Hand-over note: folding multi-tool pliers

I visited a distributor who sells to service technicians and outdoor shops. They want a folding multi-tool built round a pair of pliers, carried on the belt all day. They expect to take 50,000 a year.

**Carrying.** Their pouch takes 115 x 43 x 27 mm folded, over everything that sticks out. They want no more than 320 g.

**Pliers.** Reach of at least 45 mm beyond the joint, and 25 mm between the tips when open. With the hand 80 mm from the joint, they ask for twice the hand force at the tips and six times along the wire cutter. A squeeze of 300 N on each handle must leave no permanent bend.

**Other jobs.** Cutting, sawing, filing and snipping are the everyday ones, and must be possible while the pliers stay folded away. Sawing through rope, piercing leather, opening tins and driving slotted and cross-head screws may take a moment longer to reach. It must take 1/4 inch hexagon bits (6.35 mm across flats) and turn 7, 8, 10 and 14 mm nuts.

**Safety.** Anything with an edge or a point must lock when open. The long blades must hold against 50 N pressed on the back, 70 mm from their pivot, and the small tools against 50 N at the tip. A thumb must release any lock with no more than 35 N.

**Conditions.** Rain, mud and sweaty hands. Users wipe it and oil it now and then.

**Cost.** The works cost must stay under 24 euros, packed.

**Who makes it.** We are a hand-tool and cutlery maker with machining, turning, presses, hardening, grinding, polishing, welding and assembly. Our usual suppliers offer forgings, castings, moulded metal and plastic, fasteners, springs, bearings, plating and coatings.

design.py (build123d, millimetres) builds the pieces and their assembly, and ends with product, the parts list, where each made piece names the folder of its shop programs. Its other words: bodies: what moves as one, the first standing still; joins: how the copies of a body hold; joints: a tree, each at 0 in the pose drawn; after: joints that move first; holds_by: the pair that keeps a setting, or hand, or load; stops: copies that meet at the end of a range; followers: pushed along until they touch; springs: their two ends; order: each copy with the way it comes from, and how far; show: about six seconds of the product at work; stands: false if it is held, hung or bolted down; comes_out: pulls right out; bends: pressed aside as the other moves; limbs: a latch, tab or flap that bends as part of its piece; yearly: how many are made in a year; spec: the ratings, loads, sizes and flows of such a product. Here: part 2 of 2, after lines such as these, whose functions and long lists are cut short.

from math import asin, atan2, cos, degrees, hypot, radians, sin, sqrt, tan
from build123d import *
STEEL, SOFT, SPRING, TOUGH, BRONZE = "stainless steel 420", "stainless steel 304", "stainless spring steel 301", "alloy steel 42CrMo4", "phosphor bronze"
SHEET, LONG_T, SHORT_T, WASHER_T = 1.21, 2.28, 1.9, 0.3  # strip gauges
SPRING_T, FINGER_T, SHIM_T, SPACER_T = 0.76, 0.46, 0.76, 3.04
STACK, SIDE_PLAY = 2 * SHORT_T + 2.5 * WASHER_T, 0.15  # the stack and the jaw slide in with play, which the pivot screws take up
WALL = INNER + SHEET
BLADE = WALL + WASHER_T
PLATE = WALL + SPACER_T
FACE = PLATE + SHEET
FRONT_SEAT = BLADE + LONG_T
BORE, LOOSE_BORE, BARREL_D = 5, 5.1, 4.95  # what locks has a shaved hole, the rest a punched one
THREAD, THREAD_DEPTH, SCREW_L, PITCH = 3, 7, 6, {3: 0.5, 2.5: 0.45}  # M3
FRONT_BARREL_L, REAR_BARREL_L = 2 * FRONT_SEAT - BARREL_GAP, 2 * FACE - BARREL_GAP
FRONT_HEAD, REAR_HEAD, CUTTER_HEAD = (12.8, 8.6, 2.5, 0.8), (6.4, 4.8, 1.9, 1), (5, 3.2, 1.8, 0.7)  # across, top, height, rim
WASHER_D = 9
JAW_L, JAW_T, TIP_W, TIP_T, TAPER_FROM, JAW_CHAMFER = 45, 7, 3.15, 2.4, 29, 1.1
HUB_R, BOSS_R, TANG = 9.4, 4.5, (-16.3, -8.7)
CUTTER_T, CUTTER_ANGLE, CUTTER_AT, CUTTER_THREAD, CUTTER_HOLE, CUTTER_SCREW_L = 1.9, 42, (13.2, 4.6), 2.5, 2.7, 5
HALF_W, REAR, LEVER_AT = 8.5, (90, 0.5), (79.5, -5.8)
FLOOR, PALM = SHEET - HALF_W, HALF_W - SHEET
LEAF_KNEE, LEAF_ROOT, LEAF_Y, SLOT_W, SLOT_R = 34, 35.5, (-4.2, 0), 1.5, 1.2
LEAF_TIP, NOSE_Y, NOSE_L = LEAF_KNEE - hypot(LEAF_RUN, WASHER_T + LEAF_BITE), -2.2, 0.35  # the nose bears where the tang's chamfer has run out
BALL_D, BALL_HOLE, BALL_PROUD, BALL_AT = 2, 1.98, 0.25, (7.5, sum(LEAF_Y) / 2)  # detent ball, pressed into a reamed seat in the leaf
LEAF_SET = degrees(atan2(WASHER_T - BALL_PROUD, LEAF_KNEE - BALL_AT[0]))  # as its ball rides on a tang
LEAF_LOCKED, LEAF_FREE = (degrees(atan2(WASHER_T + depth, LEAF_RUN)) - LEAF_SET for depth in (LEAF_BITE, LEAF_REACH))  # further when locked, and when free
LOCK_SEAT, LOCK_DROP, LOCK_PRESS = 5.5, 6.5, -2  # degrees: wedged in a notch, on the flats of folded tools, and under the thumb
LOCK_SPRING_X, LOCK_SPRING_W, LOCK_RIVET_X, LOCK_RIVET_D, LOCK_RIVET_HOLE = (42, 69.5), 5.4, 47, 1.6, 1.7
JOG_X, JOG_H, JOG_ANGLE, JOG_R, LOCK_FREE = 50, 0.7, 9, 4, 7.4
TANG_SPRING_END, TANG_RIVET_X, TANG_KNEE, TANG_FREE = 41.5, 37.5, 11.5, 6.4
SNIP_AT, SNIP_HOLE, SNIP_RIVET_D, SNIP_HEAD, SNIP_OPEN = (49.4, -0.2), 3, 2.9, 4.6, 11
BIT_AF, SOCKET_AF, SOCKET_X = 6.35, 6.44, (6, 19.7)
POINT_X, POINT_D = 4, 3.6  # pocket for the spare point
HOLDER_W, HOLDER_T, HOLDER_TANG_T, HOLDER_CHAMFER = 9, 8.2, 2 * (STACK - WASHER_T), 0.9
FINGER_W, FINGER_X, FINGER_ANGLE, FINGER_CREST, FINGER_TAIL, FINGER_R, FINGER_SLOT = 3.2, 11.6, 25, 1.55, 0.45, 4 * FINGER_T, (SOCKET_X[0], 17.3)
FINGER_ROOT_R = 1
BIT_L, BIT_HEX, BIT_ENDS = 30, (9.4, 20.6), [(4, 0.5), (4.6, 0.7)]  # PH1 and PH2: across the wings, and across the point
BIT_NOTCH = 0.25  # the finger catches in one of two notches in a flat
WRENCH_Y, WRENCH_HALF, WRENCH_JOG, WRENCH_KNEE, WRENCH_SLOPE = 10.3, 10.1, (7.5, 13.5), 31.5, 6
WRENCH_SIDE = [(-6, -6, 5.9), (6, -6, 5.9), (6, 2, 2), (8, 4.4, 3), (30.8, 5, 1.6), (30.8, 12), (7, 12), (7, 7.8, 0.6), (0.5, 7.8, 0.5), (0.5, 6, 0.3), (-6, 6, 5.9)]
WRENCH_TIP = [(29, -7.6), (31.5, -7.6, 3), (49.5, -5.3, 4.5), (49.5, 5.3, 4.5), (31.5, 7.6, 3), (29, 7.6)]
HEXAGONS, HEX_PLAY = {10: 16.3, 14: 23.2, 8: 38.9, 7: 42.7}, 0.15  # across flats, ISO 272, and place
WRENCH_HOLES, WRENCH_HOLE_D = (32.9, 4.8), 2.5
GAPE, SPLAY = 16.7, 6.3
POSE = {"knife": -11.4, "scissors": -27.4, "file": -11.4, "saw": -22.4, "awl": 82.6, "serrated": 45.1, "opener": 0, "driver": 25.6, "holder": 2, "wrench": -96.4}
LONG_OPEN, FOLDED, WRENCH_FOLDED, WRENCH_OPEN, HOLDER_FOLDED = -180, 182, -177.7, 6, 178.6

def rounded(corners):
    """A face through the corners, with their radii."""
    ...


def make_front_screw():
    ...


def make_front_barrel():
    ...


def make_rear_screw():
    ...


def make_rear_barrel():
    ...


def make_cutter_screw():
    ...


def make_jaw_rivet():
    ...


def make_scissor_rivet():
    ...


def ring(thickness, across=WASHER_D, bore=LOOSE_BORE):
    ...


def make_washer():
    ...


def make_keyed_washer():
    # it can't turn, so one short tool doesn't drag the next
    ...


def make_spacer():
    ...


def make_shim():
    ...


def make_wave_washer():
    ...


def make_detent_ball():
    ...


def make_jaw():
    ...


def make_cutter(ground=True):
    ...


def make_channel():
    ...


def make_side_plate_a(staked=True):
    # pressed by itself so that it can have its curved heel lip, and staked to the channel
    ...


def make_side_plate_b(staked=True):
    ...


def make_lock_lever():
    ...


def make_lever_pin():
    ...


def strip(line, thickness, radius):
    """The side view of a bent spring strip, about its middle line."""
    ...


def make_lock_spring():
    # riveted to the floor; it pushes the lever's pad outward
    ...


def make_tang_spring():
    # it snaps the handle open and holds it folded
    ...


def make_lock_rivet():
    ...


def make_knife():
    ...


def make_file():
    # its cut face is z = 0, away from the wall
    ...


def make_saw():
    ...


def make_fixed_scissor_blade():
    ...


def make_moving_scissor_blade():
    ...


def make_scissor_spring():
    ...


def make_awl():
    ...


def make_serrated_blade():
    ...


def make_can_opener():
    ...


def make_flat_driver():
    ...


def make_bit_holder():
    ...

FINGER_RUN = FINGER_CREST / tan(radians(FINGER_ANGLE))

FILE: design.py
def make_bit_spring():
    # a washer whose finger catches in a notch of the bit
    middle = FINGER_T / 2
    with BuildPart() as spring:
        with BuildSketch(Plane.XZ):
            add(strip([(BORE / 2 + 1, middle), (FINGER_X, middle), (FINGER_X + FINGER_RUN, middle + FINGER_CREST), (FINGER_X + (1 + FINGER_TAIL) * FINGER_RUN, middle + (1 - FINGER_TAIL) * FINGER_CREST)], FINGER_T, FINGER_R))
        extrude(amount=FINGER_W / 2, both=True)
        add(ring(FINGER_T))
        fillet(spring.edges().filter_by(Axis.Z).sort_by_distance((WASHER_D / 2, 0, 0))[:2], FINGER_ROOT_R)
    return spring.part


def make_bit():
    corner = BIT_AF / sqrt(3)
    (small, small_point), (large, large_point) = BIT_ENDS
    with BuildPart() as bit:
        with BuildSketch():
            add(rounded([(0, 0), (BIT_L, 0), (BIT_L, large_point), (BIT_L - 3.4, large / 2), (BIT_HEX[1] + 2.6, large / 2, 3), (BIT_HEX[1] - 0.3, corner + 0.2),
                         (BIT_HEX[0] + 0.3, corner + 0.2), (BIT_HEX[0] - 2.6, small / 2, 3), (3.2, small / 2), (0, small_point)]))
        revolve(axis=Axis.X)
        with BuildSketch(Plane.YZ):
            RegularPolygon(BIT_AF / 2, 6, major_radius=False)
        extrude(amount=BIT_L, mode=Mode.INTERSECT)
        for tip, way, wing in ((0, 1, 0.3), (BIT_L, -1, 0.4)):  # four flutes at each end
            for k in range(4):
                with Locations(Pos(tip) * Rot(90 * k) * Pos(0, wing, wing) * Rot(45) * Rot(0, 0, way * 14) * Rot(-45)):
                    Box(18, 4, 4, align=(Align.CENTER, Align.MIN, Align.MIN), mode=Mode.SUBTRACT)
        notch_x, notch_r = FINGER_X + FINGER_RUN - POINT_X, FINGER_R + FINGER_T
        with Locations([(x, 0, BIT_AF / 2 - BIT_NOTCH + notch_r) for x in (notch_x, BIT_L - notch_x)]):
            Cylinder(notch_r, BIT_AF, rotation=(90, 0, 0), mode=Mode.SUBTRACT)
    return bit.part


def wrench_form(inside):
    """The room within the wrench's outer face, or within its inner one."""
    narrow, wide, top = BLADE + SHEET - inside, WRENCH_HALF - inside, WRENCH_Y - inside
    knee = WRENCH_KNEE - inside * tan(radians(WRENCH_SLOPE / 2))
    shift = inside * tan(atan2(WRENCH_HALF - BLADE - SHEET, WRENCH_JOG[1] - WRENCH_JOG[0]) / 2)
    jog = [(WRENCH_JOG[0] + shift, narrow, 3.5 + inside), (WRENCH_JOG[1] + shift, wide, 5 - inside)]
    with BuildPart(mode=Mode.PRIVATE) as form:
        with BuildSketch(Plane.XZ.offset(-top)):
            add(rounded([(-10, -narrow), *[(x, -z, r) for x, z, r in jog], (knee, -wide), (knee, wide), *jog[::-1], (-10, narrow)]))
        extrude(amount=top + 10)
        fillet([e for e in form.edges().group_by(Axis.Y)[-1] if abs(e.center().Z) > 1], 2 * SHEET - inside)
        with BuildSketch():
            Polygon((knee, -10), (knee + 22, -10), (knee + 22, top - 22 * tan(radians(WRENCH_SLOPE))), (knee, top))
        extrude(amount=wide, both=True)
    return form.part

def make_wrench():
    with BuildPart() as wrench:
        add(wrench_form(0))
        add(wrench_form(SHEET), mode=Mode.SUBTRACT)
        with BuildPart(mode=Mode.INTERSECT):
            with BuildSketch():
                add(rounded(WRENCH_SIDE))
            extrude(amount=WRENCH_HALF + 1, both=True)
            with BuildSketch(Plane.XZ.offset(-12)):
                add(rounded(WRENCH_TIP))
            extrude(amount=7)
        Hole(LOOSE_BORE / 2)
        with BuildSketch(Plane.XZ.offset(-12)):
            for size, x in HEXAGONS.items():
                with Locations((x, 0)):
                    RegularPolygon((size + HEX_PLAY) / 2, 6, major_radius=False)
            with Locations(WRENCH_HOLES, (WRENCH_HOLES[0], -WRENCH_HOLES[1])):
                Circle(WRENCH_HOLE_D / 2)
        extrude(amount=7, mode=Mode.SUBTRACT)
    return wrench.part


# Places. The left jaw and handle are the right ones turned over.
MIDDLE = Pos(0, 0, FACE + REAR_HEAD[2])
OVER = Rot(180, 0, 0)
JAW_1, JAW_2 = MIDDLE * Rot(0, 0, 90 + GAPE), MIDDLE * Rot(0, 180, 0) * Rot(0, 0, 90 + GAPE)
RIGHT, LEFT = (jaw * Pos(TANG) * Rot(0, 0, 180 + SPLAY) for jaw in (JAW_1, JAW_2))
HANDLES = (RIGHT, LEFT)
SHORT_Z = [STACK - (k + 1) * (WASHER_T + SHORT_T) for k in range(4)]
SNIP_Z = -BLADE - SHEET
SCISSORS = RIGHT * Rot(0, 0, POSE["scissors"]) * Pos(0, 0, SNIP_Z)
HOLDER = LEFT * Pos(REAR) * Rot(0, 0, POSE["holder"])
SNIP_SEAT = SNIP_Z - SPRING_T - WASHER_T
BALL_Z = BLADE - BALL_D / 2

if __name__ == "__main__":
    jaw, cutter, cutter_screw, channel, washer, spacer = make_jaw(), make_cutter(), make_cutter_screw(), make_channel(), make_washer(), make_spacer()
    plate_a, plate_b, lever, lever_pin, lock_spring, lock_rivet = make_side_plate_a(), make_side_plate_b(), make_lock_lever(), make_lever_pin(), make_lock_spring(), make_lock_rivet()
    front_screw, front_barrel, rear_screw, rear_barrel = make_front_screw(), make_front_barrel(), make_rear_screw(), make_rear_barrel()
    tang_spring, ball, keyed_washer, shim, wave_washer = make_tang_spring(), make_detent_ball(), make_keyed_washer(), make_shim(), make_wave_washer()
    assembly = Compound(children=[
        *[place * jaw for place in (JAW_1, JAW_2)],  # Jaw
        MIDDLE * make_jaw_rivet(),  # Jaw rivet-1
        *[place * cutter for place in (JAW_1, JAW_2)],  # Cutter
        *[place * Pos(*CUTTER_AT, -CUTTER_T) * OVER * cutter_screw for place in (JAW_1, JAW_2)],  # Cutter screw
        *[handle * channel for handle in HANDLES],  # Channel
        *[handle * plate_a for handle in HANDLES],  # Side plate A
        *[handle * plate_b for handle in HANDLES],  # Side plate B
        *[handle * Pos(LEVER_AT) * lever for handle in HANDLES],  # Lock lever
        *[handle * Pos(LEVER_AT) * lever_pin for handle in HANDLES],  # Lever pin
        *[handle * lock_spring for handle in HANDLES],  # Lock spring
        *[handle * tang_spring for handle in HANDLES],  # Tang spring
        *[handle * Pos(x, -HALF_W) * Rot(90, 0, 0) * lock_rivet for x in (LOCK_RIVET_X, TANG_RIVET_X) for handle in HANDLES],  # Lock rivet
        *[handle * Pos(*BALL_AT, z) * ball for handle in HANDLES for z in (BALL_Z, -BALL_Z)],  # Detent ball
        *[place * Pos(0, 0, FRONT_SEAT) * front_screw for place in (RIGHT, LEFT * OVER)],  # Front screw
        *[place * Pos(0, 0, z) * OVER * front_barrel for place, z in ((RIGHT, SNIP_SEAT), (LEFT * OVER, -FRONT_SEAT))],  # Front barrel
        *[place * Pos(0, 0, FACE) * rear_screw for place in (RIGHT * Pos(REAR), LEFT * Pos(REAR) * OVER)],  # Rear screw
        *[place * Pos(0, 0, -FACE) * OVER * rear_barrel for place in (RIGHT * Pos(REAR) * Rot(0, 0, 180), LEFT * Pos(REAR) * OVER)],  # Rear barrel
        *[handle * Pos(0, 0, z) * washer for handle in HANDLES for z in (WALL, -BLADE)],  # Washer
        RIGHT * Pos(0, 0, SNIP_SEAT) * washer,  # Washer-5
        *[LEFT * Pos(*REAR, z) * washer for z in (-STACK, STACK - WASHER_T, WALL, -BLADE)],  # Washer
        *[RIGHT * Pos(*REAR, z - WASHER_T) * keyed_washer for z in (STACK, *SHORT_Z)],  # Keyed washer
        *[RIGHT * Pos(*REAR, z) * spacer for z in (WALL, -PLATE)],  # Spacer
        *[place * Pos(0, 0, BLADE + SHEET) * wave_washer for place in (LEFT * Pos(REAR), LEFT * Pos(REAR) * OVER)],  # Wave washer
        *[LEFT * Pos(*REAR, z) * shim for z in (PLATE - SHIM_T, -PLATE)],  # Shim
        RIGHT * Rot(0, 0, POSE["knife"]) * Pos(0, 0, BLADE) * make_knife(),  # Knife-1
        SCISSORS * make_fixed_scissor_blade(),  # Fixed scissor blade-1
        SCISSORS * Pos(*SNIP_AT, -SHEET) * Rot(0, 0, -SNIP_OPEN) * make_moving_scissor_blade(),  # Moving scissor blade-1
        SCISSORS * Pos(SNIP_AT) * make_scissor_rivet(),  # Scissor rivet-1
        SCISSORS * Pos(0, 0, -SPRING_T) * make_scissor_spring(),  # Scissor spring-1
        LEFT * Rot(0, 0, POSE["file"]) * Pos(0, 0, -FRONT_SEAT) * make_file(),  # File-1
        LEFT * Rot(0, 0, POSE["saw"]) * Pos(0, 0, BLADE) * make_saw(),  # Saw-1
        RIGHT * Pos(*REAR, SHORT_Z[0]) * Rot(0, 0, POSE["awl"]) * make_awl(),  # Awl-1
        RIGHT * Pos(*REAR, SHORT_Z[1]) * Rot(0, 0, POSE["serrated"]) * make_serrated_blade(),  # Serrated blade-1
        RIGHT * Pos(*REAR, SHORT_Z[2]) * Rot(0, 0, POSE["opener"]) * make_can_opener(),  # Can opener-1
        RIGHT * Pos(*REAR, SHORT_Z[3]) * Rot(0, 0, POSE["driver"]) * make_flat_driver(),  # Flat driver-1
        HOLDER * make_bit_holder(),  # Bit holder-1
        HOLDER * Pos(0, 0, HOLDER_TANG_T / 2) * OVER * make_bit_spring(),  # Bit spring-1
        HOLDER * Pos(POINT_X) * make_bit(),  # Bit-1
        LEFT * Pos(REAR) * Rot(0, 0, POSE["wrench"]) * make_wrench(),  # Wrench-1
    ])

MADE = {
    STEEL: ["Jaw", "Cutter", "Channel", "Knife", "File", "Saw", "Fixed scissor blade", "Moving scissor blade", "Awl", "Serrated blade", "Can opener", "Flat driver", "Wrench"],
    SOFT: ["Side plate A", "Side plate B", "Jaw rivet", "Scissor rivet", "Lever pin", "Cutter screw", "Front screw", "Front barrel", "Rear screw", "Rear barrel", "Spacer", "Shim"],
    SPRING: ["Lock spring", "Tang spring", "Scissor spring", "Bit spring"],
    TOUGH: ["Lock lever", "Bit holder"],
    BRONZE: ["Washer", "Keyed washer"],
}
PIECES = {name: {"folder": name.lower().replace(" ", "_"), "material": material, "finish": {TOUGH: "blackened steel", BRONZE: "bronze"}.get(material, "stainless steel")}
          for material, names in MADE.items() for name in names}
PIECES["Lever pin"]["finish"] = "blackened steel"
PIECES["Lock rivet"] = {"bought": f"RIVET {LOCK_RIVET_D}x{SHEET + SPRING_T:.2f}", "finish": "stainless steel"}
PIECES["Detent ball"] = {"bought": f"BALL {BALL_D}", "finish": "stainless steel"}
PIECES["Wave washer"] = {"bought": "DIN137 M5", "finish": "stainless steel"}
PIECES["Bit"] = {"bought": "double-ended screwdriver bit PH1 / PH2, 1/4 inch, notched, hardened", "material": "tool steel O1", "finish": "blackened steel", "grams": 5}
for name in MADE[SPRING]:
    PIECES[name]["flexible"] = True
for name in ("Jaw rivet", "Scissor rivet", "Lever pin", "Side plate A", "Side plate B"):
    PIECES[name]["set"] = True
for name, d, length in (("Front screw", THREAD, SCREW_L), ("Rear screw", THREAD, SCREW_L), ("Cutter screw", CUTTER_THREAD, CUTTER_SCREW_L)):
    PIECES[name]["threads"] = [{"male": True, "d": d, "pitch": PITCH[d], "from": [0, 0, -length], "to": [0, 0, -PITCH[d]]}]
for name, length in (("Front barrel", FRONT_BARREL_L), ("Rear barrel", REAR_BARREL_L)):
    PIECES[name]["threads"] = [{"male": False, "d": THREAD, "pitch": PITCH[THREAD], "from": [0, 0, -length], "to": [0, 0, THREAD_DEPTH - length]}]
PIECES["Jaw"]["threads"] = [{"male": False, "d": CUTTER_THREAD, "pitch": PITCH[CUTTER_THREAD], "from": [*CUTTER_AT, 0], "to": [*CUTTER_AT, JAW_T / 2]}]


def at(place, *point):
    return list((place * Pos(*point)).position)


def way(place, x, y, z=0):
    return list((place * Pos(x, y, z)).position - place.position)


def copies(name, *numbers):
    return [f"{name}-{n}" for n in numbers]


def hinge(name, on, moves, place, point, low, high, **more):
    return {"name": name, "type": "hinge", "on": on, "moves": moves, "at": at(place, *point), "axis": way(place, 0, 0, 1), "range": [low, high], **more}


def put(names, direction, travel=30):
    return {"put": names, "from": direction, "travel": travel}


UP, DOWN = [0, 0, 1], [0, 0, -1]
SHUT, FOLD, WIDE = 2 * GAPE, 180 - SPLAY, -0.6
LONG = {"knife": (1, "Knife-1", "Detent ball-1"), "scissors": (1, "Fixed scissor blade-1", "Detent ball-2"),
        "file": (2, "File-1", "Detent ball-4"), "saw": (2, "Saw-1", "Detent ball-3")}  # handle, tool, and the ball of its liner
SHORT = {"awl": (1, "Awl-1"), "serrated": (1, "Serrated blade-1"), "opener": (1, "Can opener-1"), "driver": (1, "Flat driver-1"), "holder": (2, "Bit holder-1")}
SIDE = {1: "right", 2: "left"}
LONG_IN = {**{name: -POSE[name] for name in LONG}, "snip": SNIP_OPEN, "wrench": WRENCH_FOLDED - POSE["wrench"]}
SHORT_IN = {name: (HOLDER_FOLDED if name == "holder" else FOLDED) - POSE[name] for name in SHORT}
POCKETED = {**LONG_IN, **SHORT_IN, "jaws": SHUT, "right fold": FOLD, "left fold": FOLD}


def but(settings, *names):
    return {name: value for name, value in settings.items() if name not in names}


def frame_steps(n, handle):
    """A channel with its detent balls, side plates and springs."""
    return [{"put": [f"Channel-{n}"]}, put([f"Detent ball-{2 * n - 1}"], way(handle, 0, 0, 1)), put([f"Detent ball-{2 * n}"], way(handle, 0, 0, -1)),
            put([f"Side plate A-{n}"], way(handle, 0, 0, 1)), put([f"Side plate B-{n}"], way(handle, 0, 0, -1)),
            put([f"Lock spring-{n}", f"Tang spring-{n}"], way(handle, 0, 1)), put(copies("Lock rivet", n, n + 2), way(handle, 0, -1))]


def lever_steps(n, handle):
    """The lever follows the tools, so that the walls can give and its bar doesn't press while they slide in."""
    return [put([f"Lock lever-{n}"], way(handle, 0, -1)), put([f"Lever pin-{n}"], way(handle, 0, 0, -1))]


product = {
    "name": "Folding multi-tool pliers",
    "yearly": 50000,
    "stands": False,
    "pieces": PIECES,
    "bodies": {
        "first jaw": ["Jaw-1", "Jaw rivet-1", "Cutter-1", "Cutter screw-1"],
        "second jaw": ["Jaw-2", "Cutter-2", "Cutter screw-2"],
        **{f"{SIDE[n]} handle": [f"{name}-{n}" for name in ("Channel", "Side plate A", "Side plate B", "Lock spring", "Tang spring", "Lever pin", "Front screw", "Front barrel", "Rear screw", "Rear barrel")]
           + copies("Lock rivet", n, n + 2) + copies("Detent ball", 2 * n - 1, 2 * n) + loose
           for n, loose in ((1, copies("Washer", 1, 2, 5) + copies("Keyed washer", 1, 2, 3, 4, 5) + copies("Spacer", 1, 2)),
                            (2, copies("Washer", 3, 4, 6, 7, 8, 9) + copies("Wave washer", 1, 2) + copies("Shim", 1, 2)))},
        **{f"{SIDE[n]} lever": [f"Lock lever-{n}"] for n in SIDE},
        **{name: [tool[1]] for name, tool in {**LONG, **SHORT}.items()},
        "scissors": ["Fixed scissor blade-1", "Scissor rivet-1", "Scissor spring-1"],
        "moving blade": ["Moving scissor blade-1"],
        "holder": ["Bit holder-1", "Bit spring-1"],
        "bit": ["Bit-1"],
        "wrench": ["Wrench-1"],
    },
    "joins": [["Jaw rivet-1", "Jaw-1", "stake"], ["Scissor rivet-1", "Fixed scissor blade-1", "stake"],
              *[[f"Lever pin-{n}", f"Channel-{n}", "stake"] for n in SIDE],
              *[[ball, f"Channel-{n}", "press"] for n, _, ball in LONG.values()],
              *[[f"{screw}-{n}", f"{nut}-{n}", "glue"] for screw, nut in (("Front screw", "Front barrel"), ("Rear screw", "Rear barrel"), ("Cutter screw", "Jaw")) for n in SIDE],  # thread locker
              *[[f"Side plate {hand}-{n}", f"Channel-{n}", "stake"] for hand in "AB" for n in SIDE]],
    "joints": [
        hinge("jaws", "first jaw", "second jaw", MIDDLE, (0, 0), WIDE, SHUT, after=LONG_IN, holds_by="hand"),
        hinge("right fold", "first jaw", "right handle", RIGHT, (0, 0), 0, FOLD, after=but(POCKETED, "right fold", "left fold"), holds_by=["Tang spring-1", "Jaw-1"]),
        hinge("left fold", "second jaw", "left handle", LEFT, (0, 0), 0, FOLD, after=but(POCKETED, "right fold", "left fold"), holds_by=["Tang spring-2", "Jaw-2"]),
        *[hinge(name, f"{SIDE[n]} handle", name, HANDLES[n - 1], (0, 0), LONG_OPEN - POSE[name], -POSE[name], after=but(POCKETED, name, "wrench"), holds_by=[ball, copy]) for name, (n, copy, ball) in LONG.items()],
        # the spring's stop bar ends the scissors' opening, and its eye their closing
        hinge("snip", "scissors", "moving blade", SCISSORS, SNIP_AT, 0, SNIP_OPEN, holds_by="hand"),
        # the lock bar wedges a short tool open, presses on its flat when it is folded, and brakes it in between
        *[hinge(name, f"{SIDE[n]} handle", name, HANDLES[n - 1], REAR, -POSE[name], SHORT_IN[name], holds_by=[f"Lock lever-{n}", copy]) for name, (n, copy) in SHORT.items()],
        hinge("wrench", "left handle", "wrench", LEFT, REAR, LONG_IN["wrench"], WRENCH_OPEN - POSE["wrench"], after={name: POCKETED[name] for name in ("file", "saw", "holder")}, holds_by=["Wave washer-1", "Wrench-1"]),
        hinge("right lock", "right handle", "right lever", RIGHT, LEVER_AT, LOCK_PRESS, LOCK_DROP, after=but(SHORT_IN, "opener", "holder")),
        hinge("left lock", "left handle", "left lever", LEFT, LEVER_AT, LOCK_PRESS, LOCK_DROP),
        {"name": "bit", "type": "slide", "on": "holder", "moves": "bit", "at": at(HOLDER, SOCKET_X[1], 0), "axis": way(HOLDER, 1, 0), "range": [0, 16], "comes_out": True, "holds_by": ["Bit spring-1", "Bit-1"]},
    ],
    "stops": [*[{"joint": "jaws", "at": end, "between": ["Jaw-1", "Jaw-2"]} for end in (WIDE, SHUT)],
              {"joint": "wrench", "at": WRENCH_OPEN - POSE["wrench"], "between": ["Wrench-1", "Side plate A-2"]},
              {"joint": "wrench", "at": LONG_IN["wrench"], "between": ["Wrench-1", "Channel-2"]},
              *[{"joint": f"{SIDE[n]} lock", "at": LOCK_PRESS, "between": [f"Lock lever-{n}", f"Channel-{n}"]} for n in SIDE],
              *[{"joint": f"{SIDE[n]} fold", "at": 0, "between": [f"Channel-{n}", f"Jaw-{n}"]} for n in SIDE],
              *[{"joint": name, "at": LONG_OPEN - POSE[name], "between": [copy, f"Channel-{n}"]} for name, (n, copy, _) in LONG.items()],
              *[{"joint": name, "at": -POSE[name], "between": [copy, f"Lock lever-{n}"]} for name, (n, copy) in SHORT.items()]],
    "limbs": [{"name": f"{name} liner", "of": f"Channel-{n}", "box": [[LEAF_TIP - 0.5, LEAF_Y[0] - 0.3, min(0, 7 * side)], [LEAF_KNEE, LEAF_Y[1] + 0.5, max(0, 7 * side)]],
               "at": at(HANDLES[n - 1], LEAF_KNEE, 0, side * WALL), "axis": way(HANDLES[n - 1], 0, side), "range": [-LEAF_SET, LEAF_LOCKED], "after": {**but(POCKETED, "wrench"), name: LONG_OPEN - POSE[name]}, "with": [ball]}
              for (name, (n, _, ball)), side in zip(LONG.items(), (1, -1, -1, 1))],
    "followers": [{"joint": "left lock", "between": ["Lock lever-2", "Bit holder-1"], "toward": 1}],
    "springs": [{"copy": f"Lock spring-{n}", "from": [f"{SIDE[n]} handle", at(HANDLES[n - 1], LOCK_SPRING_X[0], FLOOR)], "to": [f"{SIDE[n]} lever", at(HANDLES[n - 1], LOCK_SPRING_X[1], FLOOR + JOG_H)]} for n in SIDE],
    # the scissor spring bends in its own plane, 0.8 as drawn and 2 when shut; the bit spring 0.45 in the notch and 0.7 on the flat
    "bends": [["Scissor spring-1", "Moving scissor blade-1"], ["Bit spring-1", "Bit-1"], *[[f"Tang spring-{n}", f"Jaw-{n}"] for n in SIDE]],
    # a squeeze of 300 N on each handle; the flanges of its two side plates share it, alike on both handles
    "spec": {"grams": 266, "loads": [*[{"joint": f"{SIDE[n]} fold", "newtons": 300} for n in SIDE],
                                     *[{"on": f"Side plate {hand}-2", "newtons": 150, "way": way(LEFT, 0, -1), "at": at(LEFT, 62, HALF_W, side * BLADE)} for hand, side in (("A", 1), ("B", -1))]]},
    "order": [
        {"put": ["Jaw-2"]}, put(["Jaw-1"], UP), put(["Jaw rivet-1"], DOWN),
        put(["Cutter-1"], DOWN), put(["Cutter screw-1"], DOWN), put(["Cutter-2"], UP), put(["Cutter screw-2"], UP),
        # the short tools are stacked on a short rod, which the barrel pushes out
        {"group": "short tools", "steps": [{"put": ["Keyed washer-5"]}, *[put([name], UP) for tool, n in (("Flat driver", 4), ("Can opener", 3), ("Serrated blade", 2), ("Awl", 1)) for name in (f"{tool}-1", f"Keyed washer-{n}")]]},
        {"group": "right handle", "steps": [
            *frame_steps(1, RIGHT), put(["@short tools"], way(RIGHT, 1, 0)), put(copies("Spacer", 1, 2), way(RIGHT, 0, -1)),
            put(["Rear barrel-1"], DOWN), put(["Rear screw-1"], UP), *lever_steps(1, RIGHT)]},
        {"group": "driver", "steps": [{"put": ["Bit holder-1"]}, put(["Bit spring-1"], DOWN), put(["Washer-7"], DOWN), put(["Washer-6"], UP)]},
        {"group": "left handle", "steps": [
            *frame_steps(2, LEFT), put(["@driver"], way(LEFT, 1, 0)), put(copies("Washer", 8, 9), way(LEFT, 0, -1)), put(copies("Shim", 1, 2), way(LEFT, 0, -1)),
            put(copies("Wave washer", 1, 2), way(LEFT, 0, -1)), *lever_steps(2, LEFT), put(["Wrench-1"], way(LEFT * Rot(0, 0, POSE["wrench"]), 1, 0)),
            put(["Rear barrel-2"], DOWN), put(["Rear screw-2"], UP)]},
        {"group": "scissors", "steps": [{"put": ["Fixed scissor blade-1"]}, put(["Moving scissor blade-1"], DOWN), put(["Scissor rivet-1"], DOWN), put(["Scissor spring-1"], DOWN)]},
        put(["@right handle"], way(RIGHT, 1, 0)), put(["Washer-1"], UP), put(["Washer-2"], DOWN), put(["Knife-1"], way(RIGHT, 0, -1)), put(["@scissors"], way(RIGHT, 0, -1)),
        put(["Washer-5"], DOWN), put(["Front barrel-1"], DOWN), put(["Front screw-1"], UP),
        put(["@left handle"], way(LEFT, 1, 0)), put(["Washer-4"], UP), put(["Washer-3"], DOWN), put(["File-1"], UP), put(["Saw-1"], DOWN),
        put(["Front barrel-2"], DOWN), put(["Front screw-2"], UP),
        put(["Bit-1"], way(HOLDER, 1, 0)),
    ],
    "show": [{"move": {"snip": SNIP_OPEN}, "seconds": 0.4}, {"move": {**LONG_IN, **SHORT_IN}, "seconds": 1.2},
             {"move": {"jaws": SHUT, "right lock": LOCK_DROP - 0.5}, "seconds": 0.7}, {"move": {"jaws": 0}, "seconds": 0.5}, {"move": {"jaws": SHUT}, "seconds": 0.5},
             {"move": {"jaws": SHUT - 8, "right fold": FOLD - 20, "left fold": FOLD - 20}, "seconds": 1.2}, {"move": {"jaws": SHUT, "right fold": FOLD, "left fold": FOLD}, "seconds": 0.4},
             {"move": {"knife": LONG_OPEN - POSE["knife"]}, "seconds": 1}, {"move": {"knife liner": LEAF_LOCKED}, "seconds": 0.2}],
}
